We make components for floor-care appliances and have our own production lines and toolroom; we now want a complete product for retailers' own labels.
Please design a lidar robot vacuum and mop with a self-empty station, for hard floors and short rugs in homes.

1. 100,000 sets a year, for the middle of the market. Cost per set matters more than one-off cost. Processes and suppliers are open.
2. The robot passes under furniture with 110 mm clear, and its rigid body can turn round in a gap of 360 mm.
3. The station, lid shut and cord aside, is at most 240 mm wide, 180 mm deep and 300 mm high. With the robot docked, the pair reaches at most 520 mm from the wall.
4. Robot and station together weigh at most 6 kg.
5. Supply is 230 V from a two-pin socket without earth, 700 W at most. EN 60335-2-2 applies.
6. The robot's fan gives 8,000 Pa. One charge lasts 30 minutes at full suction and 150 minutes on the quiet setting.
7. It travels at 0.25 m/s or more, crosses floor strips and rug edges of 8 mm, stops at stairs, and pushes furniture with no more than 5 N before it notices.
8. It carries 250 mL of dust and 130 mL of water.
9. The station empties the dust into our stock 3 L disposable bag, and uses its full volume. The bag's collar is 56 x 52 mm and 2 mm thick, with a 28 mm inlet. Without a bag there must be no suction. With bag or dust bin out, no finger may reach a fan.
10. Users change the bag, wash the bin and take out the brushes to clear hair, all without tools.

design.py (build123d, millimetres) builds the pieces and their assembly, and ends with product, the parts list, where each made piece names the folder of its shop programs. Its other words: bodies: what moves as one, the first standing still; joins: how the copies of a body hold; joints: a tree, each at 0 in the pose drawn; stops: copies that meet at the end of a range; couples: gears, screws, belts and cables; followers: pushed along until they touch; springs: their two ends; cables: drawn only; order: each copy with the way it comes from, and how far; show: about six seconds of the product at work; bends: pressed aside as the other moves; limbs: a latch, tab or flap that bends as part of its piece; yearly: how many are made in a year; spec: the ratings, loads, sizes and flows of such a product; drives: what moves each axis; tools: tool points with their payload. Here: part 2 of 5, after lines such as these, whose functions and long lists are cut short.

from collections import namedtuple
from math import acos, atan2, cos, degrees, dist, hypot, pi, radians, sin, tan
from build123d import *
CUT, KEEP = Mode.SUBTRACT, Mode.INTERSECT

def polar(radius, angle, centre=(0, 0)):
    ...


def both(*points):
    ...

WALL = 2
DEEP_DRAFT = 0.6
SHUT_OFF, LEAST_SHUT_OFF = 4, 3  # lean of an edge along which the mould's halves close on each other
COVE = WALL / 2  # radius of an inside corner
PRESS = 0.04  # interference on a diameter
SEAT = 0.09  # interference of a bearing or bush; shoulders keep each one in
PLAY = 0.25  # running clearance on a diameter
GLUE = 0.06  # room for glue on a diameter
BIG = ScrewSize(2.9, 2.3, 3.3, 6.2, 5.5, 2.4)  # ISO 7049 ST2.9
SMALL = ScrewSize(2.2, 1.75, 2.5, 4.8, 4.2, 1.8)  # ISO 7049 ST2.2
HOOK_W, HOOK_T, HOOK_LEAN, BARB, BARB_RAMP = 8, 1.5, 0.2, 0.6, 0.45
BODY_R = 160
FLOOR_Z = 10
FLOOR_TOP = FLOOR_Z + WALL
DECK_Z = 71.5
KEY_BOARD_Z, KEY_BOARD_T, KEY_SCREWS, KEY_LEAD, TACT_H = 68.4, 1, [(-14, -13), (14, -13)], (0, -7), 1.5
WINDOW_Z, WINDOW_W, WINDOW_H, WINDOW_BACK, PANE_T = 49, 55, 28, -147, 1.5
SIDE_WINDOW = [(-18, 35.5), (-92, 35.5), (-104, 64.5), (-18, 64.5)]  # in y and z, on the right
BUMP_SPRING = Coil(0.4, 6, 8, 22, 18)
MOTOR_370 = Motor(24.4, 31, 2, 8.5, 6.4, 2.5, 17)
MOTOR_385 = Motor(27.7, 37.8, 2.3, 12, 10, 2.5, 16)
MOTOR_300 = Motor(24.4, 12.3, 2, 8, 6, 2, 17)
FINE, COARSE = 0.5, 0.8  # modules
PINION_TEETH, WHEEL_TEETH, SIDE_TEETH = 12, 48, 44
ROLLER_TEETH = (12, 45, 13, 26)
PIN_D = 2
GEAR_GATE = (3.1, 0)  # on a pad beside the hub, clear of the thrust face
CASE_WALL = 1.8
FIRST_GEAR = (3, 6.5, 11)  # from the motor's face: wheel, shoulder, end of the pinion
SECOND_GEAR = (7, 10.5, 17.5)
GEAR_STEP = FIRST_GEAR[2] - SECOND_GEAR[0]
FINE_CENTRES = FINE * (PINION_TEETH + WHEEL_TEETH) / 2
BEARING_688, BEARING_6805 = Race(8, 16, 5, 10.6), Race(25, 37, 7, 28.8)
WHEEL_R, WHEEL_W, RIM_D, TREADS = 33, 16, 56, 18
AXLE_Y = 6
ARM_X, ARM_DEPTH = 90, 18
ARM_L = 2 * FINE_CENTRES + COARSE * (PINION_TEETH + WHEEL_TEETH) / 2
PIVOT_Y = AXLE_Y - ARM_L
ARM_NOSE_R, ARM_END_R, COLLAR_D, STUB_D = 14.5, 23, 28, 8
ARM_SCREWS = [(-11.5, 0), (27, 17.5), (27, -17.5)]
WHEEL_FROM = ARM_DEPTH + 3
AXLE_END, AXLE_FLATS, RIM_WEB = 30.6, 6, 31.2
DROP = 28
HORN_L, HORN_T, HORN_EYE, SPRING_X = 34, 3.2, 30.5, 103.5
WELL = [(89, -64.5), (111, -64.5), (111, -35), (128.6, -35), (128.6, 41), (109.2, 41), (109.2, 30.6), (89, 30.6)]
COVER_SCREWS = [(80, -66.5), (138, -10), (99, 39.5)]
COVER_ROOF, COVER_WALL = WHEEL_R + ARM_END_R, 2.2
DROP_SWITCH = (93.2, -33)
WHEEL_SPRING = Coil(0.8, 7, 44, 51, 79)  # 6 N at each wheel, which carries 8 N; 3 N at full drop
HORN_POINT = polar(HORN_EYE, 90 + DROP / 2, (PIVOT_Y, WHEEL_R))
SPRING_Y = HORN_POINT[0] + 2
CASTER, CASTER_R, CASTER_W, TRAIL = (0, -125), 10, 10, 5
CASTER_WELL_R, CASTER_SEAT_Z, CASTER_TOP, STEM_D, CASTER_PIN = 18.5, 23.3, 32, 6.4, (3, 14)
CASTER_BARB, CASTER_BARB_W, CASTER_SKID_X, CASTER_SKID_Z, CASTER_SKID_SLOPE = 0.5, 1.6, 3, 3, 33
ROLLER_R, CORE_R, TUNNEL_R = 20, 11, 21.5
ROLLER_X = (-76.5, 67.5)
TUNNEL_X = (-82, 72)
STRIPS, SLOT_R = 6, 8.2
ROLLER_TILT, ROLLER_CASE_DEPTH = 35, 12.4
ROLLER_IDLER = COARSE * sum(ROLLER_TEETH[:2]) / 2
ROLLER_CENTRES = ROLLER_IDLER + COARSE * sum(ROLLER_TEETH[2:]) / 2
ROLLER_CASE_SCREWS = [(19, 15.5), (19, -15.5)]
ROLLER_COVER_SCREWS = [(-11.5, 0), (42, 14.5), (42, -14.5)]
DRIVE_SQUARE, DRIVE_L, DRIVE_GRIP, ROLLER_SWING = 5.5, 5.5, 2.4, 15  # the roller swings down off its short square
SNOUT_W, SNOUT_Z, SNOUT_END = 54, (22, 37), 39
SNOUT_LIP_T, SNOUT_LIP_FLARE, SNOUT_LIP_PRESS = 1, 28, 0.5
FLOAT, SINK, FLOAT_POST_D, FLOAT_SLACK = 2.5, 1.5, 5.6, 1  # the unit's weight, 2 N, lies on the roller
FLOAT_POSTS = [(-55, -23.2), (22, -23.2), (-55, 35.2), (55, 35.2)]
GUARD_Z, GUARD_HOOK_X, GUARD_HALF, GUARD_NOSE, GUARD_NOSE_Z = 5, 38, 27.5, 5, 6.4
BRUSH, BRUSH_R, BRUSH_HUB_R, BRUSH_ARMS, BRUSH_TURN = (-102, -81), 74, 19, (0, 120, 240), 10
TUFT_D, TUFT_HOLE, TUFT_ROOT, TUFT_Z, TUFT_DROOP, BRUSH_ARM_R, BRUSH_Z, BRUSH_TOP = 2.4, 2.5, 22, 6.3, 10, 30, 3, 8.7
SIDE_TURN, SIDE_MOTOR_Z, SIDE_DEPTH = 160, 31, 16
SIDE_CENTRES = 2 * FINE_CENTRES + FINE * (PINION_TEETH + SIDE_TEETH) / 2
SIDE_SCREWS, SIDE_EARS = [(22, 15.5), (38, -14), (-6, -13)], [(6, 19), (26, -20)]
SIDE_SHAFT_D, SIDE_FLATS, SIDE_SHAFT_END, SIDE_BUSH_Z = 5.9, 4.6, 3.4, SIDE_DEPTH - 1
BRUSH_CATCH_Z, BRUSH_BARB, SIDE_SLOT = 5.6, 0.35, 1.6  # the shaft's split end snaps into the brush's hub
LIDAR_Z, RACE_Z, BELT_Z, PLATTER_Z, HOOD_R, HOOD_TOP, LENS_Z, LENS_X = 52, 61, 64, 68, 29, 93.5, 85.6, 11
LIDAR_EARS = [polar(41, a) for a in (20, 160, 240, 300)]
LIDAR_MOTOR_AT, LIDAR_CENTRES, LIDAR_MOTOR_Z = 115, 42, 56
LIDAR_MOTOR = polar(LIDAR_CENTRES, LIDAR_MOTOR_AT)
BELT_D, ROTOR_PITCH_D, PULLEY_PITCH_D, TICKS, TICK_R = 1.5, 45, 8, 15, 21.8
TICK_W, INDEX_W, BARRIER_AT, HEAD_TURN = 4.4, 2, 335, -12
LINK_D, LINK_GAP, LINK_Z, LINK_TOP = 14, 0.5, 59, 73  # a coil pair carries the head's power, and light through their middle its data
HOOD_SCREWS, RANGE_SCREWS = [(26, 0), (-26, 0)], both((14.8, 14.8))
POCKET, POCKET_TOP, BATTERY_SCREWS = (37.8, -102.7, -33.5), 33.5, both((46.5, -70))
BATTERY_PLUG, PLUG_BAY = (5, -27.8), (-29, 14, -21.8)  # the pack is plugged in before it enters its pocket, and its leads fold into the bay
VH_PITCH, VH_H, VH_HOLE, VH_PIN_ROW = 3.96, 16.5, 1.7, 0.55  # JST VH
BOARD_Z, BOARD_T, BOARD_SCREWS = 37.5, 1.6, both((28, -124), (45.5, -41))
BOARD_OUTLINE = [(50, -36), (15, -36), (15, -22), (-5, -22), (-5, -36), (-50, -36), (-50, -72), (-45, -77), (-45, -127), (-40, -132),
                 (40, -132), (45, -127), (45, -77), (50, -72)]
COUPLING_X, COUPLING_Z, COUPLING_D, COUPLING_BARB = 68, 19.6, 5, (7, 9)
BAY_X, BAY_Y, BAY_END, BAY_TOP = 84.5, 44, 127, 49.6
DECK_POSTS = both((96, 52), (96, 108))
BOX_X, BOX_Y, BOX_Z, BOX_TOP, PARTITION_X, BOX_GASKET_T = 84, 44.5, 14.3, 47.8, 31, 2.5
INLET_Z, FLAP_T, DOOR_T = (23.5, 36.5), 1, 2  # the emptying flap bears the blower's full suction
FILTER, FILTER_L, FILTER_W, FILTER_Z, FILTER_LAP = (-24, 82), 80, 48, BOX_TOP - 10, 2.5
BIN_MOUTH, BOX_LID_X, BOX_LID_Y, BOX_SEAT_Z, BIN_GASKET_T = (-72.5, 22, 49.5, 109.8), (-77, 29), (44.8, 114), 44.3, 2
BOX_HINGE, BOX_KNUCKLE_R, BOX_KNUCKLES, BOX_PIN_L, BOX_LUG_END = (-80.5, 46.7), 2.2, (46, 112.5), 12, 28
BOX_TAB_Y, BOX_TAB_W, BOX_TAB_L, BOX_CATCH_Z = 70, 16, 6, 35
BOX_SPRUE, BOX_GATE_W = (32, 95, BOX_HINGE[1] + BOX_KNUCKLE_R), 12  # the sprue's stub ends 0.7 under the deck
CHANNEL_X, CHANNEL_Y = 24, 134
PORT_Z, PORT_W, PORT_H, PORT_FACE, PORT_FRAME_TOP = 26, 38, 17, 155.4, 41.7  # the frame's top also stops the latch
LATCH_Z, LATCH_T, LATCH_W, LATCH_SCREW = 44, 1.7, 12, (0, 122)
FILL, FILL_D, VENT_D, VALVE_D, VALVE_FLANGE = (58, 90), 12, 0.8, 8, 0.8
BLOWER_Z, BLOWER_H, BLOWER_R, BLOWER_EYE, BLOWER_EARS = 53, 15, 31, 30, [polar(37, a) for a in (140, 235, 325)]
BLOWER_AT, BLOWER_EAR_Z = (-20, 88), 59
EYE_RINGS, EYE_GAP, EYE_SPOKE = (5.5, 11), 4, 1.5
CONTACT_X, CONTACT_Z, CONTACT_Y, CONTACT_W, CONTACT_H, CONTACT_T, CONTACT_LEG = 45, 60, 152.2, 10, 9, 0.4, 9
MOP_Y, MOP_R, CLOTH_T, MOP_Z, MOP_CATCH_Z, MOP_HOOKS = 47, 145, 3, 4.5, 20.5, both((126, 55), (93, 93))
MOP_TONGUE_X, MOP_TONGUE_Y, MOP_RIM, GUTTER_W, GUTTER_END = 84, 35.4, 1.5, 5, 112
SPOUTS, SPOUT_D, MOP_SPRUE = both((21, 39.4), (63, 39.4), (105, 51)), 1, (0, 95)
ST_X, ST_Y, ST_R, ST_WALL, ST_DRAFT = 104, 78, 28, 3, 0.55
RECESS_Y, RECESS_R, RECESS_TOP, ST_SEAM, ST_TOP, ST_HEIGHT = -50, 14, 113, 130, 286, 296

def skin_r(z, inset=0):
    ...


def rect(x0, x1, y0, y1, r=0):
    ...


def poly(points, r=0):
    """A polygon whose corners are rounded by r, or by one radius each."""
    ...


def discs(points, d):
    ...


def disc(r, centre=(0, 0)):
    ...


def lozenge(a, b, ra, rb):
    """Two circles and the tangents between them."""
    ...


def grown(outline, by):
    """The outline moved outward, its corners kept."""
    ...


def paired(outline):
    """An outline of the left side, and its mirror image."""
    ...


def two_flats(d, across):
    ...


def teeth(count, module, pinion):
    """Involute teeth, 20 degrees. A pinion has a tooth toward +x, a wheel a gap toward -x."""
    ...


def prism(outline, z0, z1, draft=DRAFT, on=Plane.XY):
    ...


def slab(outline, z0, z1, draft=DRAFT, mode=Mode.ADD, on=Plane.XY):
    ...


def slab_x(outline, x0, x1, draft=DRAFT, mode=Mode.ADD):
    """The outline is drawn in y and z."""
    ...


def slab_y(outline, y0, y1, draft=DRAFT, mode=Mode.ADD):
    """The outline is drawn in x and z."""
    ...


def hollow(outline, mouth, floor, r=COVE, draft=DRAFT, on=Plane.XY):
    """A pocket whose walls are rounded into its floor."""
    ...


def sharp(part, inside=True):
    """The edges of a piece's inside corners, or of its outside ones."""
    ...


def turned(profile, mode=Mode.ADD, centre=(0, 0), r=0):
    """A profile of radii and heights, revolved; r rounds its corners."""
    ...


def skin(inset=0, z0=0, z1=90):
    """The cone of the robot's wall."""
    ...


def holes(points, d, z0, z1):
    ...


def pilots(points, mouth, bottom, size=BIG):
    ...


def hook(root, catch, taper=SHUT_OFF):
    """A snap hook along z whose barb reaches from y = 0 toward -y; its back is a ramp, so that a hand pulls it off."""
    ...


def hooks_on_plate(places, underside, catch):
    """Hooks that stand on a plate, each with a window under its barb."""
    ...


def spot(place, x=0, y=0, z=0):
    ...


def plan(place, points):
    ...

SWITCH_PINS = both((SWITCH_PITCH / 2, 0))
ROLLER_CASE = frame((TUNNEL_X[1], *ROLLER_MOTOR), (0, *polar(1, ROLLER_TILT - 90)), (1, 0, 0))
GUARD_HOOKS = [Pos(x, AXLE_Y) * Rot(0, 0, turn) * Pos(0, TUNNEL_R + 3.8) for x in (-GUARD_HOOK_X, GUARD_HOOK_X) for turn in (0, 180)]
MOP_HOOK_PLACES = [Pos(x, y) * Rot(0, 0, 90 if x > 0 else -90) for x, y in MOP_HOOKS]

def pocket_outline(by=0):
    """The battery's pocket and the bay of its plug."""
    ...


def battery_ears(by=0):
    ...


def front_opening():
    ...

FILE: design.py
def make_front_window():
    """A dark pane between two slanted cheeks, set back from the bumper's face."""
    def tray(half, back):
        return poly([(-half, -165), (half, -165), (half, back - 4), (11, back), (-11, back), (-half, back - 4)])

    with BuildPart() as window:
        add(skin(WALL))
        add(skin(WALL + PANE_T), mode=CUT)
        slab_y(grown(front_opening(), 0.6), -165, -140, 0, KEEP)
        with BuildPart():
            slab(tray(30, WINDOW_BACK), 30, 70, 0)
            slab_y(grown(front_opening(), -1.2), -160, -140, 2, KEEP)
            add(skin(WALL + 0.5), mode=KEEP)
        with BuildPart(mode=CUT):
            slab(tray(29, WINDOW_BACK - PANE_T), 30, 70, 0)
            slab_y(grown(front_opening(), -2.8), -160, -140, 2, KEEP)
    return window.part


def make_side_window():
    with BuildPart() as window:
        add(skin(WALL))
        add(skin(WALL + PANE_T), mode=CUT)
        slab_x(grown(poly(SIDE_WINDOW, 4.5), 0.8), -BODY_R, -100, 0, KEEP)
    return window.part


def make_battery_cover():
    with BuildPart() as cover:
        slab(pocket_outline(-0.3) + battery_ears(-0.3), FLOOR_Z, FLOOR_TOP)
        holes(BATTERY_SCREWS, BIG.clear, FLOOR_Z, FLOOR_TOP)
    return cover.part


def cut_sheet(outline, thickness):
    with BuildPart() as sheet:
        extrude(outline, amount=thickness, dir=(0, 0, 1))
    return sheet.part


def make_battery_pad():
    return cut_sheet(rect(-30, 30, -22, 22, 3), 4)


def make_charging_contact():
    """A channel whose face lies on z = 0 and whose legs reach through the shell, on both sides of a bridge."""
    half, r = CONTACT_H / 2, 2 * CONTACT_T
    with BuildPart() as contact:
        channel = rect(-half, half, 0, CONTACT_LEG, (r, r, 0, 0)) - rect(CONTACT_T - half, half - CONTACT_T, CONTACT_T, 2 * CONTACT_LEG, (r / 2, r / 2, 0, 0))
        slab_x(channel, -CONTACT_W / 2, CONTACT_W / 2, 0)
    return contact.part


# Gear cases: z runs from the motor's face into the case, x along the train
def motor_wall(motor):
    """The wall under a motor's screws, which enter the can by one diameter."""
    return motor.screw


def gear_case(outline, depth, motor, lugs, pins):
    """The tub that carries a motor. lugs take the cover's screws; pins: place and shoulder height of each gear pin."""
    slab(outline + discs(lugs, 7), depth, 0, DEEP_DRAFT)
    hollow(grown(outline, -CASE_WALL), depth, WALL, CASE_WALL / 2, DEEP_DRAFT)
    slab(discs(lugs, 5.4), depth, WALL, -DEEP_DRAFT)
    holes(lugs, 7.3, depth - WALL, depth)
    pilots(lugs, depth - WALL, depth - WALL - 6.5, SMALL)
    for x, shoulder in pins:
        slab(disc(2.15, (x, 0)), WALL, shoulder - 0.2, DEEP_DRAFT)
        holes([(x, 0)], PIN_D + 0.05, 1, shoulder)
    screws = [(0, way * motor.pitch / 2) for way in (1, -1)]
    slab(discs(screws, 2 * motor.screw + 0.2), WALL / 2, motor_wall(motor))
    holes([(0, 0)], motor.boss + 0.1, 0, WALL)
    holes(screws, motor.screw + 0.3, 0, motor_wall(motor))


def gear_cover(outline, depth, lugs, pins, thickness=WALL):
    """The lid of a gear case; its screws lie in cups that also locate it."""
    slab(outline + discs(lugs, 7), depth, depth + thickness)
    slab(discs(lugs, 6.9), depth, depth - WALL)
    holes(lugs, SMALL.head + 0.3, depth - 0.3, depth + thickness)
    holes(lugs, SMALL.clear, depth - WALL, depth)
    for x, shoulder in pins:
        slab(disc(2.15, (x, 0)), depth, shoulder + 0.2, DEEP_DRAFT)
        holes([(x, 0)], PIN_D + 0.05, shoulder, depth + 1.1)


def bearing_seat(centre, face, way):
    """A boss that takes a 688 bearing from face, with a shoulder for its outer ring."""
    race = BEARING_688
    slab(disc(race.outer / 2 + 1.9, centre), face, face + way * (race.width + 1.2))
    holes([centre], race.outer - SEAT, face, face + way * race.width)
    holes([centre], race.outer - 2.4, face, face + way * (race.width + 1.2))
    slab(disc(race.outer / 2 + 0.4, centre), face, face + way * 0.5, 45, CUT)


def make_motor_pinion():
    with BuildPart() as pinion:
        slab(teeth(PINION_TEETH, FINE, True), 2.5, 6.8, 0)
        holes([(0, 0)], MOTOR_370.shaft - PRESS, 2.5, 6.8)
    return pinion.part


def compound_gear(wheel, pinion, heights):
    start, shoulder, end = heights
    with BuildPart() as gear:
        slab(wheel, start, shoulder, 0)
        slab(pinion, shoulder, end, 0)
        web = wheel.bounding_box().size.X / 2 - 2.8
        slab(disc(web) - lozenge((0, 0), GEAR_GATE, 2.8, 0.9), start, start + (1.5 if end > start else -1.5), mode=CUT)
        holes([(0, 0)], PIN_D + 0.15, start, end)
    return gear.part


def make_first_gear():
    return compound_gear(teeth(WHEEL_TEETH, FINE, False), teeth(PINION_TEETH, FINE, True), FIRST_GEAR)


def make_second_gear():
    return compound_gear(teeth(WHEEL_TEETH, FINE, False), teeth(PINION_TEETH, COARSE, True), SECOND_GEAR)


def make_axle_gear():
    seat = ARM_DEPTH + BEARING_688.width
    with BuildPart() as gear:
        slab(teeth(WHEEL_TEETH, COARSE, False), 11, 17, 0)
        slab(disc(16.4) - disc(5), 17, 13.2, mode=CUT)
        slab(disc(4.95), 17, ARM_DEPTH)
        slab(disc(3), 11, 6, DEEP_DRAFT)
        slab(disc((BEARING_688.bore + SEAT) / 2), ARM_DEPTH, seat, 0)
        slab(two_flats(BEARING_688.bore - 0.1, AXLE_FLATS), seat, AXLE_END, DEEP_DRAFT)
        pilots([(0, 0)], AXLE_END, seat - 2)
        slab(disc(1.7), 6, seat - 3.5, DEEP_DRAFT, CUT)
    return gear.part


ARM_PINS = (FINE_CENTRES, 2 * FINE_CENTRES)


def arm_outline():
    return lozenge((0, 0), (ARM_L, 0), ARM_NOSE_R, ARM_END_R)


def horn_outline():
    return Rot(0, 0, DROP / 2) * rect(-HORN_T / 2, HORN_T / 2, ARM_NOSE_R - 1, HORN_L)


def horn_notch(half):
    """Takes the spring's eye; it opens toward the rim."""
    return prism(Rot(0, 0, DROP / 2) * rect(-half, half, HORN_EYE - 0.6, HORN_EYE + 0.6), SPRING_X - ARM_X, ARM_DEPTH, -SHUT_OFF)[0]


def make_wheel_arm(side=1):
    """The gear case that swings about its motor; the horn takes the spring."""
    with BuildPart() as arm:
        slab(horn_outline(), ARM_DEPTH, 0, DEEP_DRAFT)
        add(horn_notch(HORN_T), mode=CUT)
        gear_case(arm_outline(), ARM_DEPTH, MOTOR_370, ARM_SCREWS, zip(ARM_PINS, (FIRST_GEAR[0], SECOND_GEAR[0])))
        slab(disc(COLLAR_D / 2) - disc(MOTOR_370.d / 2 + 0.2), 0, -3.6, DEEP_DRAFT)
        slab(disc(5, (ARM_L, 0)), WALL, 10.8)
        slab(disc(3 + PLAY / 2, (ARM_L, 0)), 10.8, WALL, DEEP_DRAFT, CUT)
        if side < 0:
            mirror(about=Plane.XZ, mode=Mode.REPLACE)
    return arm.part


def make_right_wheel_arm():
    return make_wheel_arm(-1)


def make_arm_cover():
    face = ARM_DEPTH + WALL
    with BuildPart() as cover:
        gear_cover(arm_outline(), ARM_DEPTH, ARM_SCREWS, zip(ARM_PINS, (FIRST_GEAR[2], SECOND_GEAR[2])))
        slab(disc(6), face, face + 0.8)
        slab(disc(STUB_D / 2), face + 0.8, face + 6, DEEP_DRAFT)
        slab(disc(2.2), ARM_DEPTH, face + 4.2, mode=CUT)
        bearing_seat((ARM_L, 0), ARM_DEPTH, 1)
    return cover.part


def make_wheel_rim():
    outside, seat, middle = WHEEL_FROM + WHEEL_W, ARM_DEPTH + BEARING_688.width, WHEEL_FROM + WHEEL_W / 2
    r, web = RIM_D / 2, RIM_WEB
    with BuildPart() as rim:
        turned([(0, seat), (5.1, seat), (5.2, seat + 2), (6, seat + 2), (6.2, web), (r - 2.1, web), (r - 1.9, WHEEL_FROM), (r - 0.15, WHEEL_FROM), (r, middle),
                (r - 0.15, outside), (r - 1.9, outside), (r - 2.1, web + WALL), (0, web + WALL)], r=[COVE * (k in (4, 5, 11)) for k in range(13)])
        spokes = [Rot(0, 0, angle) * rect(4, r - 1, -0.7, 0.7) for angle in range(0, 360, 36)]
        slab(disc(5.6) + spokes - disc(4), web + WALL, outside - 1.2)
        slab(two_flats(BEARING_688.bore, AXLE_FLATS + 0.1), seat, web, DEEP_DRAFT, CUT)
        holes([(0, 0)], BIG.clear, web, outside)
    return rim.part


def make_tyre():
    middle, r = WHEEL_FROM + WHEEL_W / 2, RIM_D / 2
    with BuildPart() as tyre:
        for way, turn in ((1, -90), (-1, 180 / TREADS - 90)):
            lugs = [Rot(0, 0, turn + k * 360 / TREADS) * rect(r, WHEEL_R + 1, -3.4, 3.4) for k in range(TREADS)]
            slab((disc(WHEEL_R - 2) + lugs) & disc(WHEEL_R), middle, middle + way * WHEEL_W / 2)
        turned([(0, WHEEL_FROM), (r - 0.15, WHEEL_FROM), (r, middle), (r - 0.15, WHEEL_FROM + WHEEL_W), (0, WHEEL_FROM + WHEEL_W)], CUT)
    return tyre.part


def stub_block():
    """Holds the saddle of the arm's outer pivot."""
    return rect(112, 116, PIVOT_Y - 6.5, PIVOT_Y + 6.5)


def make_wheel_cover(side=1):
    well, roof, axle = poly(WELL), COVER_ROOF + WALL, (AXLE_Y, WHEEL_R)
    arch = rect(WELL[5][0], WELL[3][0], WELL[3][1], WELL[4][1])
    stop_y = PIVOT_Y + (roof - WHEEL_R) * tan(radians(DROP / 2)) + HORN_T / 2 / cos(radians(DROP / 2))
    anchor_y = SPRING_Y + WHEEL_SPRING.fitted
    ears = [lozenge(screw, root, 4, 4) for screw, root in zip(COVER_SCREWS, ((87, -66.5), (130, -10), (99, 32)))]
    with BuildPart() as cover:
        slab(grown(well, COVER_WALL), WHEEL_R, roof, DEEP_DRAFT)
        with BuildPart():
            slab(grown(arch, COVER_WALL), WHEEL_R, DECK_Z, DEEP_DRAFT)
            slab_x(disc(WHEEL_R + 3.5, axle), 100, 135, 0, KEEP)
        slab(Sketch() + ears + poly([(80, -70), (107, -70), (113, -66), (80, -66)]), WHEEL_R, WHEEL_R + WALL)
        slab(rect(100, 102, -69.8, -66), WHEEL_R + WALL, roof - 0.5, DEEP_DRAFT)  # rib of the front wall
        slab(stub_block(), WHEEL_R, WHEEL_R + 6.5)
        slab(rect(84, 90, -68.5, -62.6), WHEEL_R, roof - 0.5)  # stiffens the wall beside the saddle
        hollow(poly(WELL, COVE + 0.5), WHEEL_R, COVER_ROOF, draft=DEEP_DRAFT)
        with BuildPart(mode=CUT) as inside:
            slab(arch, WHEEL_R, DECK_Z, DEEP_DRAFT)
            slab_x(disc(WHEEL_R + 1.5, axle), 100, 135, 0, KEEP)
            fillet(inside.edges().filter_by(GeomType.ELLIPSE), COVE + 0.5)
        slab_x(disc((COLLAR_D + PLAY) / 2, (PIVOT_Y, WHEEL_R)), 86, 90, 0, CUT)
        slab_x(disc((STUB_D + PLAY) / 2, (PIVOT_Y, WHEEL_R)), 110, 117, 0, CUT)
        holes(COVER_SCREWS, BIG.clear, WHEEL_R, WHEEL_R + WALL)
        # The slot's rear end stops the horn at full drop
        slab(rect(ARM_X - 0.5, ARM_X + ARM_DEPTH + 0.5, -59.5, stop_y), COVER_ROOF - COVE, roof, 0, CUT)
        # The spring's eye lies on the anchor, round its prong
        anchor = rect(SPRING_X - 3.4, SPRING_X + 3.4, anchor_y, anchor_y + 2.2) + rect(SPRING_X - 0.8, SPRING_X + 0.8, anchor_y + 1, anchor_y + 6)
        slab(anchor, roof, HORN_POINT[1] - 0.4)
        slab(rect(SPRING_X - 1.5, SPRING_X + 1.5, anchor_y + 0.1, anchor_y + 2.1), HORN_POINT[1] - 0.4, HORN_POINT[1] + 4.5)
        slab(discs(plan(Pos(*DROP_SWITCH), SWITCH_PINS), PIN_D + PRESS), roof, roof + 2.6)
        if side < 0:
            mirror(about=Plane.YZ, mode=Mode.REPLACE)
    return cover.part


def make_right_wheel_cover():
    return make_wheel_cover(-1)


def coil(size):
    with BuildPart() as spring:
        with BuildSketch():
            Circle(size.outer / 2)
            Circle(size.outer / 2 - size.wire, mode=CUT)
        extrude(amount=size.fitted)
    return spring.part


def make_wheel_spring():
    return coil(WHEEL_SPRING)


def make_bumper_spring():
    return coil(BUMP_SPRING)


CASTER_SKIRT_Z = CASTER_R + 2.4


CASTER_SLOT_X = CASTER_PIN[1] / 2 + 0.1


def caster_barb_window():
    """The window over a barb that keeps the pin in, in y and z."""
    return Pos(TRAIL, CASTER_R) * rect(-CASTER_BARB_W / 2, CASTER_BARB_W / 2, -CASTER_PIN[0] / 2 - 0.05, CASTER_PIN[0] / 2 - 0.3)


def make_caster_fork():
    """The wheel and its pin snap in from below, and are prised out to clear them of hair. Two skids lift the fork onto a sill. The stem is greased."""
    top, cheek, foot, pin_r = CASTER_SEAT_Z - 0.4, CASTER_W / 2 + 0.2, CASTER_R - 3.5, CASTER_PIN[0] / 2
    toe, heel = -16.3, TRAIL - CASTER_R - 0.6
    rise = (heel - toe) * tan(radians(CASTER_SKID_SLOPE))
    tip, catch = CASTER_SLOT_X - 0.1 - CASTER_BARB, CASTER_R - pin_r - 0.05
    barb = poly([(CASTER_SLOT_X, foot), (CASTER_SLOT_X + 0.3, foot), (CASTER_SLOT_X + 0.3, catch), (tip, catch), (tip, catch - 0.4)])
    with BuildPart() as fork:
        slab(paired(rect(CASTER_SKID_X - 0.8, CASTER_SKID_X + 0.8, toe, heel)), top - 1.8, CASTER_SKID_Z, DEEP_DRAFT)
        slab_x(poly([(heel - 1, CASTER_SKID_Z), (toe - 1, CASTER_SKID_Z + rise), (toe - 1, CASTER_SKID_Z)]), -10, 10, 0, CUT)
        turned([(0, top - 1.8), (14.4, top - 1.8), (15.5, top - 2.9), (15.7, CASTER_SKIRT_Z), (17.4, CASTER_SKIRT_Z), (17.2, top - 2), (15.2, top), (5, top),
                (5, CASTER_SEAT_Z), (STEM_D / 2, CASTER_SEAT_Z), (STEM_D / 2 - 0.1, CASTER_TOP + 0.2), (0, CASTER_TOP + 0.2)])
        slab(paired(rect(cheek, CASTER_SLOT_X + 1.3, TRAIL - 4.5, TRAIL + 4.5, 0.8)), top - 1.8, foot, DEEP_DRAFT)
        pilots([(0, 0)], CASTER_TOP + 0.2, top - 0.3)
        slab_x(lozenge((TRAIL, CASTER_R), (TRAIL, foot), pin_r + 0.02, pin_r + 0.2), -CASTER_SLOT_X, CASTER_SLOT_X, 0, CUT)
        slab_y(paired(barb), TRAIL - CASTER_BARB_W / 2, TRAIL + CASTER_BARB_W / 2)
        slab_x(caster_barb_window(), -10, 10, 0, CUT)
    return fork.part


def make_caster_wheel():
    half, bore = CASTER_W / 2, (CASTER_PIN[0] + PLAY) / 2
    with BuildPart() as wheel:
        with BuildSketch(Plane.XZ):
            with BuildLine():
                ThreePointArc((CASTER_R - 1, -half), (CASTER_R, 0), (CASTER_R - 1, half))
                upper = [(CASTER_R - 1, half), (7.6, half), (7.4, 1), (3.6, 1), (3.4, half), (bore + 0.06, half)]
                Polyline(*upper, (bore, 0), *[(r, -z) for r, z in upper[::-1]])
            make_face()
        revolve(axis=Axis.Z)
    return wheel.part


# Roller unit
def tunnel_section(r, foot_r):
    """An arch about the roller with skirts down to the guard, in y and z."""
    skirts = poly([(AXLE_Y - r, ROLLER_R), (AXLE_Y - foot_r, GUARD_Z + WALL), (AXLE_Y + foot_r, GUARD_Z + WALL), (AXLE_Y + r, ROLLER_R)])
    return (disc(r, (AXLE_Y, ROLLER_R)) & rect(-50, 50, ROLLER_R, 50)) + skirts


def snout_section(by=0):
    return rect(-SNOUT_W / 2 - by, SNOUT_W / 2 + by, SNOUT_Z[0] - by, SNOUT_Z[1] + by, 3 + by)


ROLLER_LUGS = [spot(ROLLER_CASE, x, y)[1:] for x, y in ROLLER_CASE_SCREWS]


def tunnel_room():
    """The inside of the roller's housing, rounded into the wall at its driven end."""
    x0, x1 = TUNNEL_X
    with BuildPart(mode=Mode.PRIVATE) as room:
        slab_x(tunnel_section(TUNNEL_R, TUNNEL_R + 0.15), x0, x1, 0)
        slab(rect(-100, x1 - 1.7, -50, 50), GUARD_Z, 50, DEEP_DRAFT, KEEP)
        fillet(room.faces().sort_by(Axis.X)[-1].edges().sort_by(Axis.Z)[1:], COVE)
    return room.solid()


def make_roller_housing():
    (x0, x1), outer = TUNNEL_X, TUNNEL_R + WALL
    with BuildPart() as housing:
        slab_x(tunnel_section(outer, outer - 0.15), x0, x1, 0)
        slab(rect(-SNOUT_W / 2 - 2.4, SNOUT_W / 2 + 2.4, AXLE_Y, SNOUT_END + 1), ROLLER_R, SNOUT_Z[1] + WALL)
        slab(rect(-50, 50, SNOUT_END, 50), 0, 50, 0, CUT)
        fillet(sharp(housing.part).sort_by(Axis.Z)[0], COVE)
        for y, z in ROLLER_LUGS:
            slab(rect(x1 - 8, x1 + 1, y - 2.7, y + 2.7), max(z - 8, ROLLER_R), z + 2.5)
        slab(rect(x1, 90, -50, 50), 0, 60, 0, CUT)
        slab(Sketch() + [lozenge((x, y), (x, (y + AXLE_Y) / 2), 5.2, 5.2) for x, y in FLOAT_POSTS], ROLLER_R, ROLLER_R + WALL)
        cheek = HOOK_W / 2 - (ROLLER_R - GUARD_Z - WALL) * tan(radians(SHUT_OFF)) + 0.15
        ledge = rect(-5.5, 5.5, -3.2, 1.4) - rect(-cheek, cheek, -0.1, 2)  # its cheeks locate the guard lengthwise
        slab(Sketch() + [place * ledge for place in GUARD_HOOKS], ROLLER_R, ROLLER_R + WALL)
        add(tunnel_room(), mode=CUT)
        slab_y(snout_section(), SNOUT_END, AXLE_Y + 8, DEEP_DRAFT, CUT)
        # One round hole and one slot guide it; the front ears only stop it
        (x, y), guide_r = FLOAT_POSTS[3], FLOAT_POST_D / 2 + PLAY
        slab(disc(guide_r, FLOAT_POSTS[2]) + lozenge((x - FLOAT_SLACK / 2, y), (x + FLOAT_SLACK / 2, y), guide_r, guide_r), ROLLER_R, ROLLER_R + WALL, 0, CUT)
        holes(FLOAT_POSTS[:2], FLOAT_POST_D + FLOAT_SLACK + PLAY, ROLLER_R, ROLLER_R + WALL)
        slab_x(disc(BEARING_688.outer / 2 + 2, (AXLE_Y, ROLLER_R)), x1, x1 - 4, 0, CUT)
        slab_x(discs(ROLLER_LUGS, SMALL.pilot), x1, x1 - 6, DEEP_DRAFT, CUT)
    return housing.part


def make_snout_gasket():
    """A thin flared lip, which presses on the box with half a newton and slides there as the housing floats."""
    root, tip = SNOUT_END + 1, BOX_Y + SNOUT_LIP_PRESS
    with BuildPart() as gasket:
        slab_y(snout_section(WALL) - snout_section(), SNOUT_END, root)
        slab_y(snout_section(WALL), root, tip, -SNOUT_LIP_FLARE)
        slab_y(snout_section(WALL - SNOUT_LIP_T), root, tip, -SNOUT_LIP_FLARE, CUT)
    return gasket.part


def roller_case_outline():
    idler = (ROLLER_IDLER, 0)
    return lozenge((0, 0), idler, 13.5, 21.2) + lozenge(idler, (ROLLER_CENTRES, 0), 21.2, 13.8)


ROLLER_GEAR = (11.8, 8, 2.6)  # from the motor's face: wheel, shoulder, end of the pinion
ROLLER_GEAR_TOP = ROLLER_GEAR[1] - 0.6  # its gate passes under the idler


def make_roller_case():
    with BuildPart() as case:
        gear_case(roller_case_outline(), ROLLER_CASE_DEPTH, MOTOR_385, ROLLER_COVER_SCREWS, [(ROLLER_IDLER, ROLLER_GEAR[2])])
        bearing_seat((ROLLER_CENTRES, 0), WALL, -1)
        holes(ROLLER_CASE_SCREWS, SMALL.clear, 0, WALL)
    return case.part


def make_roller_case_cover():
    with BuildPart() as cover:
        gear_cover(roller_case_outline(), ROLLER_CASE_DEPTH, ROLLER_COVER_SCREWS, [(ROLLER_IDLER, ROLLER_GEAR[0])], 1.8)
        slab(disc(1.2, (ROLLER_CENTRES + 8.2, 0)), ROLLER_CASE_DEPTH, ROLLER_GEAR_TOP + 0.3)  # keeps the roller's gear and bearing in
    return cover.part


def make_roller_pinion():
    with BuildPart() as pinion:
        slab(teeth(ROLLER_TEETH[0], COARSE, True), 7, 12, 0)
        holes([(0, 0)], MOTOR_385.shaft - PRESS, 7, 12)
    return pinion.part


def make_roller_idler():
    return compound_gear(teeth(ROLLER_TEETH[1], COARSE, False), teeth(ROLLER_TEETH[2], COARSE, True), ROLLER_GEAR)


def make_roller_gear():
    inner = WALL - BEARING_688.width
    with BuildPart() as gear:
        slab(teeth(ROLLER_TEETH[3], COARSE, False), ROLLER_GEAR[2], ROLLER_GEAR_TOP, 0)
        slab(disc(7) - disc(4.2), ROLLER_GEAR_TOP, 4.8, mode=CUT)
        slab(disc(5), ROLLER_GEAR[2], WALL)
        slab(disc((BEARING_688.bore + SEAT) / 2), WALL, inner, 0)
        slab(rect(*[s * DRIVE_SQUARE / 2 for s in (-1, 1, -1, 1)], 0.5), inner, inner - DRIVE_L)
        slab(disc(2), ROLLER_GEAR_TOP, inner + 1, mode=CUT)
    return gear.part


def strip_foot(by=0):
    """The T that holds a blade or a row of bristles in the core."""
    return rect(SLOT_R - by, SLOT_R + 1.3 + by, -1.9 - by, 1.9 + by) + rect(SLOT_R, CORE_R + 1, -0.8 - by, 0.8 + by)


PLUG_T, CORE_BORE = 1.6, 13.4
CORE_L = ROLLER_X[1] - ROLLER_X[0] - 2 * PLUG_T


def core_section():
    with BuildSketch(mode=Mode.PRIVATE) as section:
        RegularPolygon(CORE_R, 6 * STRIPS, rotation=5)
        RegularPolygon(CORE_BORE / 2, STRIPS, major_radius=False, rotation=30, mode=CUT)
        with PolarLocations(0, STRIPS):
            add(strip_foot(0.1), mode=CUT)
    return section.sketch


def blade_section():
    return strip_foot() + poly([(CORE_R + 1, -0.8), (ROLLER_R, -0.5), (ROLLER_R, 0.5), (CORE_R + 1, 0.8)])


def make_roller_core():
    return cut_sheet(core_section(), CORE_L)


def make_roller_blade():
    return cut_sheet(blade_section(), CORE_L)


def plug():
    """A hair guard on z = 0 and a hexagon that is pressed into the core."""
    slab(disc(CORE_R + 1), 0, -PLUG_T)
    hexagon = poly([polar((CORE_BORE + 2 * PRESS) / 2 / cos(pi / STRIPS), 30 + k * 60) for k in range(STRIPS)], 0.8)
    slab(hexagon, 0, 2.5)
    slab(hexagon, 2.5, 9, DEEP_DRAFT)


def make_drive_plug():
    with BuildPart() as drive:
        plug()
        slab(rect(*[s * (DRIVE_SQUARE + 0.55) / 2 for s in (-1, 1, -1, 1)], 0.4), -PLUG_T, DRIVE_GRIP - PLUG_T, mode=CUT)
        slab(disc(4.7), 9, DRIVE_GRIP - PLUG_T, mode=CUT)
    return drive.part


def make_idle_plug():
    with BuildPart() as idle:
        plug()
        slab(disc(4.6), 9, 3.4, mode=CUT)
        slab(disc(3), -PLUG_T, -PLUG_T + 2, mode=CUT)
        slab(disc(1.9), 0.4, -6.5, DEEP_DRAFT)
    return idle.part

def make_roller_end_cap():
    """Closes the tunnel and carries the bush; z runs inward from the tunnel's end."""
    with BuildPart() as cap:
        slab(Pos(-AXLE_Y, -ROLLER_R) * tunnel_section(TUNNEL_R - 0.1, TUNNEL_R), 0, WALL)
        slab(disc(5.8), WALL, 5.2)
        holes([(0, 0)], 8 - SEAT, 1.2, 5.2)  # sintered bush 4 x 8 x 4
        holes([(0, 0)], 4.6, 0, 1.2)
    return cap.part


def make_roller_guard():
    top, front, (x0, x1) = GUARD_Z + WALL, AXLE_Y - GUARD_HALF, (TUNNEL_X[0] - 1.8, TUNNEL_X[1] - 0.3)
    with BuildPart() as guard:
        slab(rect(x0, x1, front, AXLE_Y + GUARD_HALF, (0, 0, 3, 3)), GUARD_Z, top)
        slab_x(poly([(front, GUARD_Z), (front, top), (front - GUARD_NOSE, GUARD_NOSE_Z + 1), (front - GUARD_NOSE, GUARD_NOSE_Z)]), x0, x1, 0)  # rides up a rug's edge
        slab(rect(ROLLER_X[0] + 0.8, ROLLER_X[1] - 0.8, AXLE_Y - 16, AXLE_Y + 16, 0.5), GUARD_Z, top, 0, CUT)
        slab(rect(TUNNEL_X[0] - 1.8, TUNNEL_X[0], AXLE_Y - 12, AXLE_Y + 12), top, top + 8)  # keeps the end cap in
        # Ribs inside the housing's skirts take the floor's drag off the hooks
        slab(rect(-60, 60, AXLE_Y - TUNNEL_R, AXLE_Y + TUNNEL_R) - rect(-70, 70, AXLE_Y - TUNNEL_R + 1.3, AXLE_Y + TUNNEL_R - 1.3), top, top + WALL)
        hooks_on_plate(GUARD_HOOKS, GUARD_Z, ROLLER_R + WALL + 0.05)
    return guard.part


def lip_section():
    return poly([(0, 0), (5, 0), (5, -1.2), (1.6, -1.2), (0.4, -4.6), (-0.6, -4.6)])


def make_guard_lip():
    return cut_sheet(lip_section(), CORE_L)


# Side brush
SIDE_PINS = (FINE_CENTRES, 2 * FINE_CENTRES)


def side_case_outline():
    return lozenge((0, 0), (2 * FINE_CENTRES, 0), 13.6, 15.2) + lozenge((2 * FINE_CENTRES, 0), (SIDE_CENTRES, 0), 15.2, 14)


def make_side_case():
    with BuildPart() as case:
        slab(Sketch() + [lozenge((x, y), (x, y * 0.6), 3.2, 3.2) for x, y in SIDE_EARS], SIDE_DEPTH, SIDE_DEPTH - WALL)
        gear_case(side_case_outline(), SIDE_DEPTH, MOTOR_300, SIDE_SCREWS, zip(SIDE_PINS, (FIRST_GEAR[0], FIRST_GEAR[0] + GEAR_STEP)))
        holes(SIDE_EARS, SMALL.clear, SIDE_DEPTH - WALL, SIDE_DEPTH)
    return case.part


def make_side_case_cover():
    out = (SIDE_CENTRES, 0)
    with BuildPart() as cover:
        gear_cover(side_case_outline(), SIDE_DEPTH, SIDE_SCREWS, zip(SIDE_PINS, (FIRST_GEAR[2], FIRST_GEAR[2] + GEAR_STEP)))
        slab(disc(7, out), SIDE_DEPTH + WALL, SIDE_BUSH_Z + 7)
        slab(disc(6.8, out), SIDE_DEPTH, SIDE_BUSH_Z)
        holes([out], 10 - SEAT, SIDE_BUSH_Z, SIDE_BUSH_Z + 6)  # sintered bush 6 x 10 x 6
        holes([out], 7, SIDE_BUSH_Z, SIDE_BUSH_Z + 7)
    return cover.part


def make_side_gear():
    """Its split end carries two barbs, which stay within the shaft's round so that they pass the bush; a hand pulls the brush off."""
    shoulder, catch, end = (SIDE_MOTOR_Z - z for z in (BRUSH_TOP, BRUSH_CATCH_Z - 0.05, SIDE_SHAFT_END))
    flat = SIDE_FLATS / 2
    half = [(flat, shoulder), (flat - 0.04, catch), (flat + BRUSH_BARB, catch + 0.9), (flat + BRUSH_BARB, catch + 1.2), (flat - 0.4, end)]
    with BuildPart() as gear:
        slab(teeth(SIDE_TEETH, FINE, False), 11, 14.5, 0)
        slab(disc(4.5), 14.5, SIDE_BUSH_Z - 0.05)
        slab(disc(SIDE_SHAFT_D / 2), SIDE_BUSH_Z - 0.05, shoulder, DEEP_DRAFT)
        with BuildPart():
            slab(disc(SIDE_SHAFT_D / 2 - 0.1), shoulder, end, DEEP_DRAFT)
            slab_x(poly([*half, *[(-y, z) for y, z in half[::-1]]]), -SIDE_SHAFT_D, SIDE_SHAFT_D, 0, KEEP)
        slab(rect(-SIDE_SHAFT_D, SIDE_SHAFT_D, -SIDE_SLOT / 2, SIDE_SLOT / 2), end, shoulder - 2.3, DEEP_DRAFT, CUT)
        slab(disc(2.4), 11, 13.4, mode=CUT)
    return gear.part


def tuft_place(angle):
    return Rot(0, 0, angle) * Pos(TUFT_ROOT, 0, TUFT_Z) * Rot(0, 90 + TUFT_DROOP, 0)


def make_brush_hub(drilled=True):
    with BuildPart() as hub:
        turned([(0, BRUSH_Z), (BRUSH_HUB_R, BRUSH_Z), (BRUSH_HUB_R - 1, 6.4), (9, BRUSH_TOP), (0, BRUSH_TOP)])
        turned([(5, BRUSH_Z), (BRUSH_HUB_R - 1.7, BRUSH_Z), (BRUSH_HUB_R - 2.3, 5), (8.8, BRUSH_TOP - 1.7), (5.2, BRUSH_TOP - 1.7)], CUT)
        with PolarLocations(0, len(BRUSH_ARMS)):
            add(prism(rect(BRUSH_HUB_R - 1.6, BRUSH_ARM_R, -2.4, 2.4), BRUSH_Z, 8.3, 3))
        if drilled:
            with Locations(*[tuft_place(angle) for angle in BRUSH_ARMS]):
                add(prism(disc(TUFT_HOLE / 2), 0, 12, 0), mode=CUT)
        slab(Rot(0, 0, SIDE_TURN - BRUSH_TURN) * two_flats(SIDE_SHAFT_D - 0.1, SIDE_FLATS + 0.1), BRUSH_TOP, BRUSH_CATCH_Z, DEEP_DRAFT, CUT)
        holes([(0, 0)], SIDE_SHAFT_D + 0.6, BRUSH_Z, BRUSH_CATCH_Z)  # room for the shaft's barbs
    return hub.part


# Lidar, about the turret's axis
HUB_TOP = PLATTER_Z - 2 * LINK_GAP


def make_lidar_base():
    race, top = BEARING_6805, LIDAR_Z + WALL
    motor_screws = [polar(MOTOR_300.pitch / 2, LIDAR_MOTOR_AT + a, LIDAR_MOTOR) for a in (90, -90)]
    with BuildPart() as base:
        slab(disc(26) + [lozenge((0, 0), ear, 12, 4.5) for ear in LIDAR_EARS] + disc(14.6, LIDAR_MOTOR) + lozenge((0, 0), LIDAR_MOTOR, 14, 10), LIDAR_Z, top)
        slab(disc(race.split / 2 - 0.3), top, RACE_Z)
        fillet(sharp(base.part).filter_by(GeomType.CIRCLE), COVE)
        slab(disc(14.4, LIDAR_MOTOR), top, LIDAR_MOTOR_Z + WALL)
        slab(disc((race.bore - GLUE) / 2), RACE_Z, HUB_TOP - 0.6, 0)  # the inner ring slips on and is bonded
        slab(disc((race.bore - GLUE) / 2), HUB_TOP - 0.6, HUB_TOP, 30)
        slab(disc(11.8), LIDAR_Z, RACE_Z - WALL, mode=CUT)
        slab(disc(10.4), RACE_Z - WALL, RACE_Z + 3.5, mode=CUT)
        holes([(0, 0)], LINK_D + GLUE, RACE_Z, PLATTER_Z)
        slab(disc(MOTOR_300.d / 2 + 0.3, LIDAR_MOTOR), LIDAR_Z, LIDAR_MOTOR_Z, mode=CUT)
        holes([LIDAR_MOTOR], MOTOR_300.boss + 0.1, LIDAR_MOTOR_Z, BELT_Z)
        holes(motor_screws, MOTOR_300.screw + 0.3, LIDAR_MOTOR_Z, BELT_Z)
        holes(LIDAR_EARS, BIG.clear, LIDAR_Z, top)
        slab(Rot(0, 0, BARRIER_AT) * rect(TICK_R - 2 - GLUE, TICK_R + 2 + GLUE, -1.5 - GLUE, 1.5 + GLUE), LIDAR_Z, top, 0, CUT)
    return base.part


def belt_groove(pitch_d, rim_r):
    """A vee of 60 degrees in which the belt lies at pitch_d."""
    floor = pitch_d / 2 - BELT_D * 0.6
    half = BELT_D * 0.4 * tan(pi / 6)
    lip = half + (rim_r - floor) * tan(pi / 6)
    return [(rim_r, BELT_Z - lip), (floor, BELT_Z - half), (floor, BELT_Z + half), (rim_r, BELT_Z + lip)]


def make_lidar_rotor():
    race, rim = BEARING_6805, ROTOR_PITCH_D / 2 + 0.8
    bore, top = (race.outer - SEAT) / 2, PLATTER_Z + WALL
    with BuildPart() as rotor:
        turned([(bore + 0.4, RACE_Z), (rim, RACE_Z), *belt_groove(ROTOR_PITCH_D, rim), (rim, PLATTER_Z), (HOOD_R, PLATTER_Z), (HOOD_R, top),
                ((LINK_D + GLUE) / 2, top), ((LINK_D + GLUE) / 2, PLATTER_Z + 0.5), (bore - 1.6, PLATTER_Z + 0.5), (bore - 1.6, PLATTER_Z),
                (bore, PLATTER_Z), (bore, RACE_Z + 0.4)])
        # The teeth's leading edges count the angle; the one narrow tooth marks zero
        widths = [INDEX_W, *[TICK_W] * (TICKS - 1)]
        slab(Sketch() + [Rot(0, 0, k * 360 / TICKS) * rect(TICK_R - 0.7, TICK_R + 0.7, TICK_W / 2 - w, TICK_W / 2) for k, w in enumerate(widths)], RACE_Z, RACE_Z - 3.5)
        holes(HOOD_SCREWS, SMALL.clear, PLATTER_Z, top)
        pilots(RANGE_SCREWS, top, top - 5.2, SMALL)
    return rotor.part


def lens_holes():
    return discs(both((LENS_X, LENS_Z)), 7)


def make_lidar_hood():
    foot = PLATTER_Z + WALL
    with BuildPart() as hood:
        turned([(0, HOOD_TOP - 1.5), (HOOD_R - 2, HOOD_TOP - 1.5), (HOOD_R - 1.6, foot), (HOOD_R, foot), (HOOD_R - 0.4, HOOD_TOP - 1), (HOOD_R - 1.4, HOOD_TOP), (0, HOOD_TOP)],
               r=(0, 0.75, 0, 0, 0, 0, 0))
        slab(discs(HOOD_SCREWS, SMALL.boss) & disc(HOOD_R - 1), HOOD_TOP - 1.5, foot, DEEP_DRAFT)
        pilots(HOOD_SCREWS, foot, foot + 14, SMALL)
        slab_y(lens_holes(), -HOOD_R - 1, -20, 0, CUT)
    return hood.part


def make_lidar_pulley():
    rim, z0, z1 = PULLEY_PITCH_D / 2 + 0.9, LIDAR_MOTOR_Z + 4, BELT_Z + 2.4
    bore = (MOTOR_300.shaft - PRESS) / 2
    with BuildPart() as pulley:
        turned([(bore, z0), (3, z0), (3, BELT_Z - 2.4), (rim, BELT_Z - 2.4), *belt_groove(PULLEY_PITCH_D, rim), (rim, z1), (bore, z1)])
    return pulley.part


# Box, blower deck and mop
def filter_outline(by=0):
    return Pos(*FILTER) * rect(-FILTER_L / 2 - by, FILTER_L / 2 + by, -FILTER_W / 2 - by, FILTER_W / 2 + by, 3 + max(by, 0))


def inlet_outline():
    return rect(1 - SNOUT_W / 2, SNOUT_W / 2 - 1, *INLET_Z, 3)


def port_outline(by=0):
    return rect(-PORT_W / 2 - by, PORT_W / 2 + by, PORT_Z - PORT_H / 2 - by, PORT_Z + PORT_H / 2 + by, 4 + by)


def bin_mouth(by=0):
    x0, x1, y0, y1 = BIN_MOUTH
    return rect(x0 - by, x1 + by, y0 - by, y1 + by, 2 + by)


def box_lid_seat(by=0):
    """Where the box's top steps down: under the lid, along its hinge, and for a finger at its tab."""
    (x0, x1), end = BOX_LID_X, BOX_LID_Y[1] + 0.3 + by
    x1, reach, half = x1 + 0.3 + by, x1 + BOX_TAB_L + 11 + by, BOX_TAB_W / 2 + 1 + by
    return poly([(-100, 30), (x1, 30), (x1, BOX_TAB_Y - half), (reach, BOX_TAB_Y - half), (reach, BOX_TAB_Y + half), (x1, BOX_TAB_Y + half), (x1, end),
                 (x0 + by, end), (x0 + by, 180), (-100, 180)], (0, 0, 0, 4 + by, 4 + by, 0, 0, 0, 0, 0))


def box_hinge_spans(start, end):
    """From where to where along y a part of each hinge reaches, counted inward from the pin's outer end."""
    return [(BOX_KNUCKLES[0] + start, BOX_KNUCKLES[0] + end), (BOX_KNUCKLES[1] - start, BOX_KNUCKLES[1] - end)]


def box_lead_in(y):
    """The slope that passes under the deck's gasket, in y and z."""
    return poly([(y, BOX_TOP - 1), (y + 2.5, BOX_TOP), (y, BOX_TOP)])


def make_box():
    """Dust on the right of the partition, under a lid; water on the left. Open below until its floor is welded on."""
    ceiling, (hinge_x, hinge_z) = BOX_TOP - WALL, BOX_HINGE
    with BuildPart() as box:
        slab(rect(-BOX_X, BOX_X, BOX_Y, 180, 4), BOX_Z, BOX_TOP, DEEP_DRAFT)
        add(skin(), mode=KEEP)
        with BuildPart(mode=CUT) as inside:
            room = rect(WALL - BOX_X, BOX_X - WALL, BOX_Y + WALL, 180, 2) - rect(-CHANNEL_X - 1.7, CHANNEL_X + 1.7, CHANNEL_Y - 1.7, 190)
            slab(room - rect(PARTITION_X - 0.8, PARTITION_X + 0.8, 0, 190), BOX_Z, ceiling, DEEP_DRAFT)
            add(skin(WALL), mode=KEEP)
            slab(box_lid_seat(WALL), ceiling, BOX_SEAT_Z - WALL, mode=CUT)
            fillet(sharp(inside.part, inside=False).filter_by(lambda edge: edge.center().Z > BOX_Z + COVE), COVE)
        slab(rect(-LATCH_W / 2 - 2.3, LATCH_W / 2 + 2.3, 115.5, CHANNEL_Y - 1), ceiling, LATCH_Z - WALL)
        slab(discs([LATCH_SCREW], SMALL.boss), LATCH_Z - WALL, LATCH_Z - 7.5)
        slab_y(rect(-CHANNEL_X, CHANNEL_X, 0, 60), 165, CHANNEL_Y, DEEP_DRAFT, CUT)
        # The lid's seat, the bin's mouth, the catch that hangs from its edge, and the knuckles
        slab(box_lid_seat(), BOX_TOP, BOX_SEAT_Z, mode=CUT)
        slab(bin_mouth(), BOX_SEAT_Z - WALL, BOX_SEAT_Z, 0, CUT)
        slab(rect(BIN_MOUTH[1], BIN_MOUTH[1] + 1.8, BOX_TAB_Y - 6, BOX_TAB_Y + 6) + rect(BIN_MOUTH[1] + 1, PARTITION_X, BOX_TAB_Y - 0.7, BOX_TAB_Y + 0.7),
             BOX_SEAT_Z - WALL, BOX_CATCH_Z, DEEP_DRAFT)
        for span in box_hinge_spans(0, BOX_PIN_L / 2):
            slab_y(disc(BOX_KNUCKLE_R, BOX_HINGE) + rect(hinge_x - BOX_KNUCKLE_R, hinge_x + BOX_KNUCKLE_R, BOX_SEAT_Z, hinge_z), *span, 0)
            slab_y(disc(PIN_D / 2, BOX_HINGE), *span, 0, CUT)  # the pin holds by its knurl alone
        slab(rect(-LATCH_W / 2 - 0.3, LATCH_W / 2 + 0.3, 117.8, 140), BOX_TOP, LATCH_Z, mode=CUT)
        pilots([LATCH_SCREW], LATCH_Z, LATCH_Z - 6, SMALL)
        holes([FILL], FILL_D, ceiling, BOX_TOP)
        slab(disc(1.9, BOX_SPRUE[:2]), BOX_TOP, BOX_SPRUE[2], 3)  # stub of the sprue
        slab_y(inlet_outline() + disc(VALVE_D / 2, (COUPLING_X, COUPLING_Z)), 40, BOX_Y + 4, 0, CUT)
        slab_y(disc(VALVE_D / 2 + 1.1, (COUPLING_X, COUPLING_Z)), 40, BOX_Y + VALVE_FLANGE, 0, CUT)
        slab_y(port_outline(-1), CHANNEL_Y + 1, CHANNEL_Y - 4, 0, CUT)
    return box.part


BOX_HOOK = Pos(BIN_MOUTH[1] - 0.05, BOX_TAB_Y) * Rot(0, 0, 90)


def make_box_lid():
    """Opens the whole bin for tipping out and washing. It carries the filter, which is then pushed out from behind."""
    under, (x0, x1), (y0, y1), (hinge_x, hinge_z) = BOX_TOP - WALL, BOX_LID_X, BOX_LID_Y, BOX_HINGE
    with BuildPart() as lid:
        slab(rect(x0, x1, y0, y1, 1) + Pos(x1, BOX_TAB_Y) * rect(-1, BOX_TAB_L, -BOX_TAB_W / 2, BOX_TAB_W / 2, (0, 3, 3, 0)), under, BOX_TOP)
        slab_x(box_lead_in(y0), x0, x1, 0, CUT)
        slab(filter_outline(WALL), under, FILTER_Z - WALL)
        fillet(sharp(lid.part).filter_by_position(Axis.Z, under, under), COVE)
        slab(filter_outline(0.3), BOX_TOP, FILTER_Z, mode=CUT)
        slab(filter_outline(-3) - [rect(FILTER[0] + x - 1, FILTER[0] + x + 1, 0, 200) for x in (-13, 13)], FILTER_Z - WALL, FILTER_Z, 0, CUT)
        slab(Sketch() + [rect(x1 - 1.4, x1, y, y + 10) for y in (y0 + 3, y1 - 13)], under, BOX_SEAT_Z)  # set the gasket's squeeze
        add(BOX_HOOK * hook(under, BOX_CATCH_Z - 0.05, DEEP_DRAFT))
        for lug, bore in zip(box_hinge_spans(BOX_PIN_L / 2 + 0.2, BOX_LUG_END), box_hinge_spans(0, BOX_PIN_L + 0.5)):
            slab_y(disc(hinge_z - BOX_SEAT_Z - 0.2, BOX_HINGE) + rect(hinge_x, x0, under, BOX_TOP), *lug, 0)
            slab_y(disc((PIN_D + PLAY) / 2, BOX_HINGE), *bore, 0, CUT)
    return lid.part


def make_bin_gasket():
    return cut_sheet(bin_mouth(3.8) - bin_mouth(0.8), BIN_GASKET_T)


def make_box_floor():
    outline = rect(-BOX_X, BOX_X, BOX_Y, 180, 4) & disc(skin_r(BOX_Z))
    with BuildPart() as floor:
        slab(outline, BOX_Z, FLOOR_TOP + 0.1)
        fillet(floor.faces().sort_by(Axis.Z)[0].edges().sort_by(Axis.Y)[:-1], COVE)  # clears the corners of the bay
        for x0, x1 in ((WALL - BOX_X, PARTITION_X - 0.8), (PARTITION_X + 0.8, BOX_X - WALL)):  # ribs that locate it for welding
            edge = rect(x0 + 0.2, x1 - 0.2, BOX_Y + WALL + 0.2, 200, 2) & rect(-100, 100, 50, 125)
            slab(edge - rect(x0 + 1.4, x1 - 1.4, 0, 200), BOX_Z, BOX_Z + 1.5)
    return floor.part


def make_port_frame():
    """Fills the channel at the rear of the box; its ribs clamp the emptying flap, and the station seals on its flat face."""
    half, inner = CHANNEL_X - 0.45, PORT_FACE - 1.6
    with BuildPart() as port:
        slab_y(rect(-half, half, BOX_Z, PORT_FRAME_TOP, 2), CHANNEL_Y, PORT_FACE, DEEP_DRAFT)
        slab_y(rect(1.5 - half, half - 1.5, BOX_Z + 1.3, PORT_FRAME_TOP - 1.3, 1), CHANNEL_Y, inner, DEEP_DRAFT, CUT)
        slab_y(Sketch() + [rect(x - 0.75, x + 0.75, 35.8, PORT_FRAME_TOP - 0.7) for x in (-14, 0, 14)], inner, CHANNEL_Y + 0.85 * DOOR_T, DEEP_DRAFT)
        fillet(sharp(port.part), 0.7)
        slab_y(port_outline(), inner, PORT_FACE, 0, CUT)
    return port.part


INLET_FLAP, DOOR_FLAP = (SNOUT_W + 2, 21), (PORT_W + 3, 22)


def make_inlet_flap():
    return cut_sheet(rect(-INLET_FLAP[0] / 2, INLET_FLAP[0] / 2, 0, INLET_FLAP[1], 2), FLAP_T)


def make_emptying_flap():
    return cut_sheet(rect(-DOOR_FLAP[0] / 2, DOOR_FLAP[0] / 2, 0, DOOR_FLAP[1], 2), DOOR_T)


def make_box_latch():
    """A leaf whose barb stands behind the upper shell's skirt; the thumb presses it down."""
    top, catch, end = LATCH_Z + LATCH_T, skin_r(BAY_TOP + 1, WALL) - 0.3, skin_r(LATCH_Z) + 2
    with BuildPart() as latch:
        slab_x(poly([(118.6, LATCH_Z), (end, LATCH_Z), (end, top + 1), (end - 2, top + 1), (end - 2.2, top), (catch + 0.2, top), (catch, BAY_TOP + 0.9),
                     (catch - 0.8, BAY_TOP + 0.9), (catch - 3, BAY_TOP - 0.6), (catch - 3.2, top), (118.6, top)]), -LATCH_W / 2, LATCH_W / 2, 0)
        holes([LATCH_SCREW], SMALL.clear, LATCH_Z, top)
    return latch.part


def make_fill_plug():
    with BuildPart() as stopper:
        turned([(0, 1), (9, 1), (9, 0), (FILL_D / 2 + 0.2, 0), (FILL_D / 2 + 0.2, -3.5), (FILL_D / 2 - 0.4, -5), (4.2, -5), (4.4, -0.5), (0, -0.5)])
        slab(rect(-3.5, 3.5, 7, 16, 2), 0, 1)
        holes([(0, 0)], VENT_D, -1, 1)  # lets air in as the pump draws
    return stopper.part


def make_blower_deck():
    top, ears = BAY_TOP + WALL, plan(Pos(*BLOWER_AT), BLOWER_EARS)
    with BuildPart() as deck:
        slab((rect(-88, 88, BAY_Y - 2.5, 160, 3) & disc(150)) + [lozenge((x, y), (x * 0.88, y), 4.5, 6) for x, y in DECK_POSTS], BAY_TOP, top)
        slab(discs(ears, BIG.boss + 0.2), top, BLOWER_EAR_Z, DEEP_DRAFT)
        for x0, x1 in ((-11.5, -25), (13.5, 25)):  # cheeks of the exhaust
            slab(lozenge((x0, 125), (x1, 145.5), 0.95, 0.95), top, DECK_Z - 0.4, DEEP_DRAFT)
        fillet(sharp(deck.part).filter_by_position(Axis.Z, top, top), COVE)
        slab(rect(COUPLING_X - 2.5, COUPLING_X + 2.5, BAY_Y - 2.4, BAY_Y - 0.1), BAY_TOP, COUPLING_Z + COUPLING_D / 2 + 0.1, DEEP_DRAFT)  # keeps the coupling down
        pilots(ears, BLOWER_EAR_Z, top - 0.8)
        # A guard that no finger passes when the box is out, under the impeller
        spokes = [Rot(0, 0, angle) * rect(-BLOWER_EYE, BLOWER_EYE, -EYE_SPOKE / 2, EYE_SPOKE / 2) for angle in range(30, 180, 60)]
        slab(Pos(*BLOWER_AT) * (Sketch() + [disc(r + EYE_GAP) - disc(r) for r in EYE_RINGS] - spokes), BAY_TOP, top, 0, CUT)
        holes(DECK_POSTS, BIG.clear, BAY_TOP, top)
    return deck.part


def make_box_gasket():
    """Bears on the lid and on the filter's frame: it seals the joint between them, and holds the filter down against the suction."""
    return cut_sheet(Pos(*[-v for v in FILTER]) * (filter_outline(FILTER_LAP) - filter_outline(-FILTER_LAP)), BOX_GASKET_T)


def make_blower_gasket():
    return cut_sheet(disc(BLOWER_EYE / 2 + 6) - disc(BLOWER_EYE / 2), 2)


def mop_outline(by=0):
    with BuildSketch(mode=Mode.PRIVATE) as sketch:
        Circle(MOP_R + by)
        add(rect(-200, 200, MOP_Y - by, 200), mode=KEEP)
        fillet(sketch.vertices().group_by(Axis.Y)[0], 5 + by)
        add(rect(-MOP_TONGUE_X - by, MOP_TONGUE_X + by, MOP_TONGUE_Y - by, MOP_Y + 5, (3 + by, 3 + by, 0, 0)))
    return sketch.sketch


def gutter(by=0):
    """Runs inside the plate's front rim, under the two outlets, and shares the water among the spouts."""
    side, front, step, end = MOP_TONGUE_X - MOP_RIM + by, MOP_TONGUE_Y + MOP_RIM - by, MOP_Y + MOP_RIM - by, GUTTER_END + by
    width = GUTTER_W + 2 * by
    half = [(side, front), (side, step), (end, step), (end, step + width), (side - width, step + width), (side - width, front + width)]
    return poly([*half, *[(-x, y) for x, y in half[::-1]]], (3 - MOP_RIM + by, *[0] * 10, 3 - MOP_RIM + by))


def make_mop_plate():
    top = MOP_Z + WALL
    with BuildPart() as plate:
        slab(mop_outline(), MOP_Z, top)
        ribs = [rect(x - 0.7, x + 0.7, 0, 200) for x in (-80, -30, 30, 80)]
        slab(mop_outline() - (mop_outline(-MOP_RIM) - ribs - gutter(MOP_RIM)) - gutter(), top, FLOOR_Z)
        slab(discs(SPOUTS, 3.2), MOP_Z, CLOTH_T)  # touch the cloth, which draws the water out
        holes(SPOUTS, SPOUT_D, CLOTH_T, top)
        slab(disc(2.1, MOP_SPRUE), MOP_Z, CLOTH_T)  # stub of the sprue
        hooks_on_plate(MOP_HOOK_PLACES, MOP_Z, MOP_CATCH_Z + 0.05)
    return plate.part


def make_mop_cloth():
    return cut_sheet(mop_outline(1), CLOTH_T)


def circuit_board(outline, screws, d, thickness=BOARD_T):
    with BuildPart() as board:
        extrude(outline, amount=thickness, dir=(0, 0, 1))
        holes(screws, d, 0, thickness)
    return board.part


KEY_BOARD = [(-19, -18), (19, -18), (19, 6), (-19, 6)]


def make_main_board():
    pins = [(BATTERY_PLUG[0] + k * VH_PITCH, BATTERY_PLUG[1] + VH_PIN_ROW) for k in (-1, 0, 1)]
    return circuit_board(poly(BOARD_OUTLINE) - discs(pins, VH_HOLE), BOARD_SCREWS, 3.2)


def make_key_board():
    return circuit_board(poly(KEY_BOARD), KEY_SCREWS, 2.7, KEY_BOARD_T)


# The station, about its own middle
def station_outline(inset=0):
    return rect(inset - ST_X, ST_X - inset, inset - ST_Y, ST_Y - inset, ST_R - inset)


def pedestal_outline(inset=0):
    return rect(inset - ST_X, ST_X - inset, RECESS_Y + inset, ST_Y - inset, [r - inset for r in (RECESS_R, RECESS_R, ST_R, ST_R)])


def narrowed(height):
    """How far a wall of the station has leant in, that high above or below the seam."""
    return height * tan(radians(ST_DRAFT))
